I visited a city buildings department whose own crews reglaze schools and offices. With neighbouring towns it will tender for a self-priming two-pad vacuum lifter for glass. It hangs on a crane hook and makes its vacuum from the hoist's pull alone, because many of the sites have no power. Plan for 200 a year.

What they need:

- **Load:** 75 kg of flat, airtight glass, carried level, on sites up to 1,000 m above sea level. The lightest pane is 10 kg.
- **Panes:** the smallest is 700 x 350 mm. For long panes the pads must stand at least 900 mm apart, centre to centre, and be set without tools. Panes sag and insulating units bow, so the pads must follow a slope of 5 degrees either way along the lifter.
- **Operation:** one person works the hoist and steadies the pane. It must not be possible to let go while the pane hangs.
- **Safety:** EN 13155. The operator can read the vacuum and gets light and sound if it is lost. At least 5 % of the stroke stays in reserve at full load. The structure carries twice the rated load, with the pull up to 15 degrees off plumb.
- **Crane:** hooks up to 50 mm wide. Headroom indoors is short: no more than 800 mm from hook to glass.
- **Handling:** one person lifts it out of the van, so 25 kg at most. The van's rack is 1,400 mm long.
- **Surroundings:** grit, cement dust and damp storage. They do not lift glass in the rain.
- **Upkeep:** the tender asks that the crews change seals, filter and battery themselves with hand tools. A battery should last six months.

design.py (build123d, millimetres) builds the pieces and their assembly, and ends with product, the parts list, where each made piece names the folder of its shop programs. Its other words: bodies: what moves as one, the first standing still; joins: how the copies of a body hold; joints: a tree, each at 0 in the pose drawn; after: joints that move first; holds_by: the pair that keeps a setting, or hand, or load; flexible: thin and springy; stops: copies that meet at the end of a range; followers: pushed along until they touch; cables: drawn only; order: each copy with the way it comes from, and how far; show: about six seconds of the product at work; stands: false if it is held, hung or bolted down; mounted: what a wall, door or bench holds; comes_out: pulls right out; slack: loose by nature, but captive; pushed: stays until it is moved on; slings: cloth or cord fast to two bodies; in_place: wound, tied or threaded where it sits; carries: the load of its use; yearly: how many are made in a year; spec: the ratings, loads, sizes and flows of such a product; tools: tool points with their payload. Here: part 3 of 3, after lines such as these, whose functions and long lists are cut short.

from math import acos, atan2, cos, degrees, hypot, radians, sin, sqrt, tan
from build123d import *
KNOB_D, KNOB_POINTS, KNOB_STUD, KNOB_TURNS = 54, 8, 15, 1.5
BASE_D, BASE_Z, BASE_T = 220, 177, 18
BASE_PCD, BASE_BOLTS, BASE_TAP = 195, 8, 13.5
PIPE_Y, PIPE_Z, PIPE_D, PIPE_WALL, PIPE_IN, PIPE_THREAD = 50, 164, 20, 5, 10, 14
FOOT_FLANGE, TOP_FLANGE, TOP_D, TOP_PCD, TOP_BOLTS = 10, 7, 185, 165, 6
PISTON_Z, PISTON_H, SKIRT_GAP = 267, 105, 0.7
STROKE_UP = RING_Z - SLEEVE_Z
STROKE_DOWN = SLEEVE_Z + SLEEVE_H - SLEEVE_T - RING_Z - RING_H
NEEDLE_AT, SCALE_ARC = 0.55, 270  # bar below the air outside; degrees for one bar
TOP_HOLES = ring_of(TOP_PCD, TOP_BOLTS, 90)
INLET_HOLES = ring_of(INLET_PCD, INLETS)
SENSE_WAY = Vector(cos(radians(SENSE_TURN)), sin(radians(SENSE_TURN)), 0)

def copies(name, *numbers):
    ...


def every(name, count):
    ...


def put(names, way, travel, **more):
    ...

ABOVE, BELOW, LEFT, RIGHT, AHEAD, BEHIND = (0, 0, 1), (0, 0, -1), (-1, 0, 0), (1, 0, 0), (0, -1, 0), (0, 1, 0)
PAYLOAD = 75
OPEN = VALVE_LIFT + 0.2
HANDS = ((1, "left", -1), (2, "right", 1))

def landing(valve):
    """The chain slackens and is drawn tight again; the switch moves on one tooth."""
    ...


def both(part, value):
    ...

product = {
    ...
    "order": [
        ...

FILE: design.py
        put("Base O-ring-1", ABOVE, 10), put("Cylinder-1", ABOVE, 20), put(every("Flange washer", BASE_BOLTS - 2), ABOVE, 30), put(every("Flange bolt", BASE_BOLTS - 2), ABOVE, 30),
        put("@piston", ABOVE, 140), put(every("Ring bolt", TOP_BOLTS), ABOVE, 30),
        *({"put": [f"Ring nut-{k + 1}"], "path": [[0, 0, -15], [x / 2, y / 2, 0]]} for k, (x, y) in enumerate(TOP_HOLES)),
        put("Rating plate-1", AHEAD, 30), put("Cylinder nipple-1", SENSE_WAY, 20), put("Union nut-1", SENSE_WAY, 15),
        put("Gauge seal-1", AHEAD, 20), put(["Gauge-1", "Gauge dial-1", "Gauge needle-1"], AHEAD, 40),
        put("@handle", AHEAD, 90),
        *({"put": copies(name, 2 * n - 1, 2 * n), "path": [[0, 0, 20], [s * 60, 0, 0]]} for name in ("Handle washer", "Handle bolt") for n, _, s in HANDS),
        put("@guard", LEFT, 50), put(every("Bracket bolt", 2), ABOVE, 30), put("@box", LEFT, 70), put(every("Box screw", 4), LEFT, 70),
        put(["Lamp button-1", "Lamp lens-1"], AHEAD, 30), {"put": ["Lamp nut-1"], "path": [[0, 20, 0], [-50, 0, 0]]},
        put("Box nipple-1", AHEAD, 25), {"put": ["Nipple nut-1"], "path": [[0, 15, 0], [-50, 0, 0]]}, put("Union nut-2", AHEAD, 15),
        put("@board", LEFT, 60), put(every("Board screw", 4), LEFT, 60), put("@battery", LEFT, 70), put("Box lid-1", LEFT, 30), put(every("Lid screw", 4), LEFT, 20),
        put("End cap-1", LEFT, 25), put("End cap-2", RIGHT, 25),  # their round edges lead the sliders on
        put("@slider 1", LEFT, 460), put("@slider 2", RIGHT, 460), put(every("Star knob", 2), AHEAD, 25),
        put(copies("Beam spacer", 1, 4), AHEAD, 60), put(copies("Beam washer", 1, 4), AHEAD, 10), put(every("Stop bolt", 2), AHEAD, 75),
        put(copies("Beam washer", 5, 8), BEHIND, 20), put(copies("Beam nut", 1, 4), BEHIND, 20),
        put("@pad 1", BELOW, 60), put("@pad 2", BELOW, 60), put(every("Pivot bolt", 2), AHEAD, 80), put(every("Pivot washer", 2), BEHIND, 30), put(every("Pivot nut", 2), BEHIND, 30),
    ],
    "show": [
        {"move": {"piston": -STROKE_DOWN, "needle": -NEEDLE_AT * SCALE_ARC}, "seconds": 0.8},
        *landing(OPEN),
        {"move": {"piston": STROKE_UP, **both("knob", 360 * KNOB_TURNS)}, "seconds": 0.7},
        {"move": {**both("slider", 200), **both("pad", 6)}, "seconds": 0.9},
        {"move": {**both("slider", 0), **both("pad", 0)}, "seconds": 0.9},
        {"move": {"piston": -STROKE_DOWN, **both("knob", 0)}, "seconds": 0.7},
        {"move": {"rod": -OPEN, "valve": 0}, "seconds": 0.1},
        *landing(0),
        {"move": {"piston": 0, "needle": 0}, "seconds": 1},
    ],
    "stands": False,
    "mounted": ["Master link-1"],  # on the crane's hook
    "carries": [{"on": every("Pad plate", 2), "newtons": round(PAYLOAD * 9.81)}],
    "spec": {
        "grams": 22000,
        "volts": 9,
        "loads": [{"in": "Cylinder-1", "bar": 1}],  # the pressure is the air's, from outside
        "flows": [{"of": "air", "bar": 0.8, "in": [0, PIPE_Y, BASE_Z + 5], "out": [*INLET_HOLES[0], PISTON_Z + PISTON_H - 3], "open": {"valve": OPEN}, "shut": {"valve": 0}, "bore": 4}],
    },
}
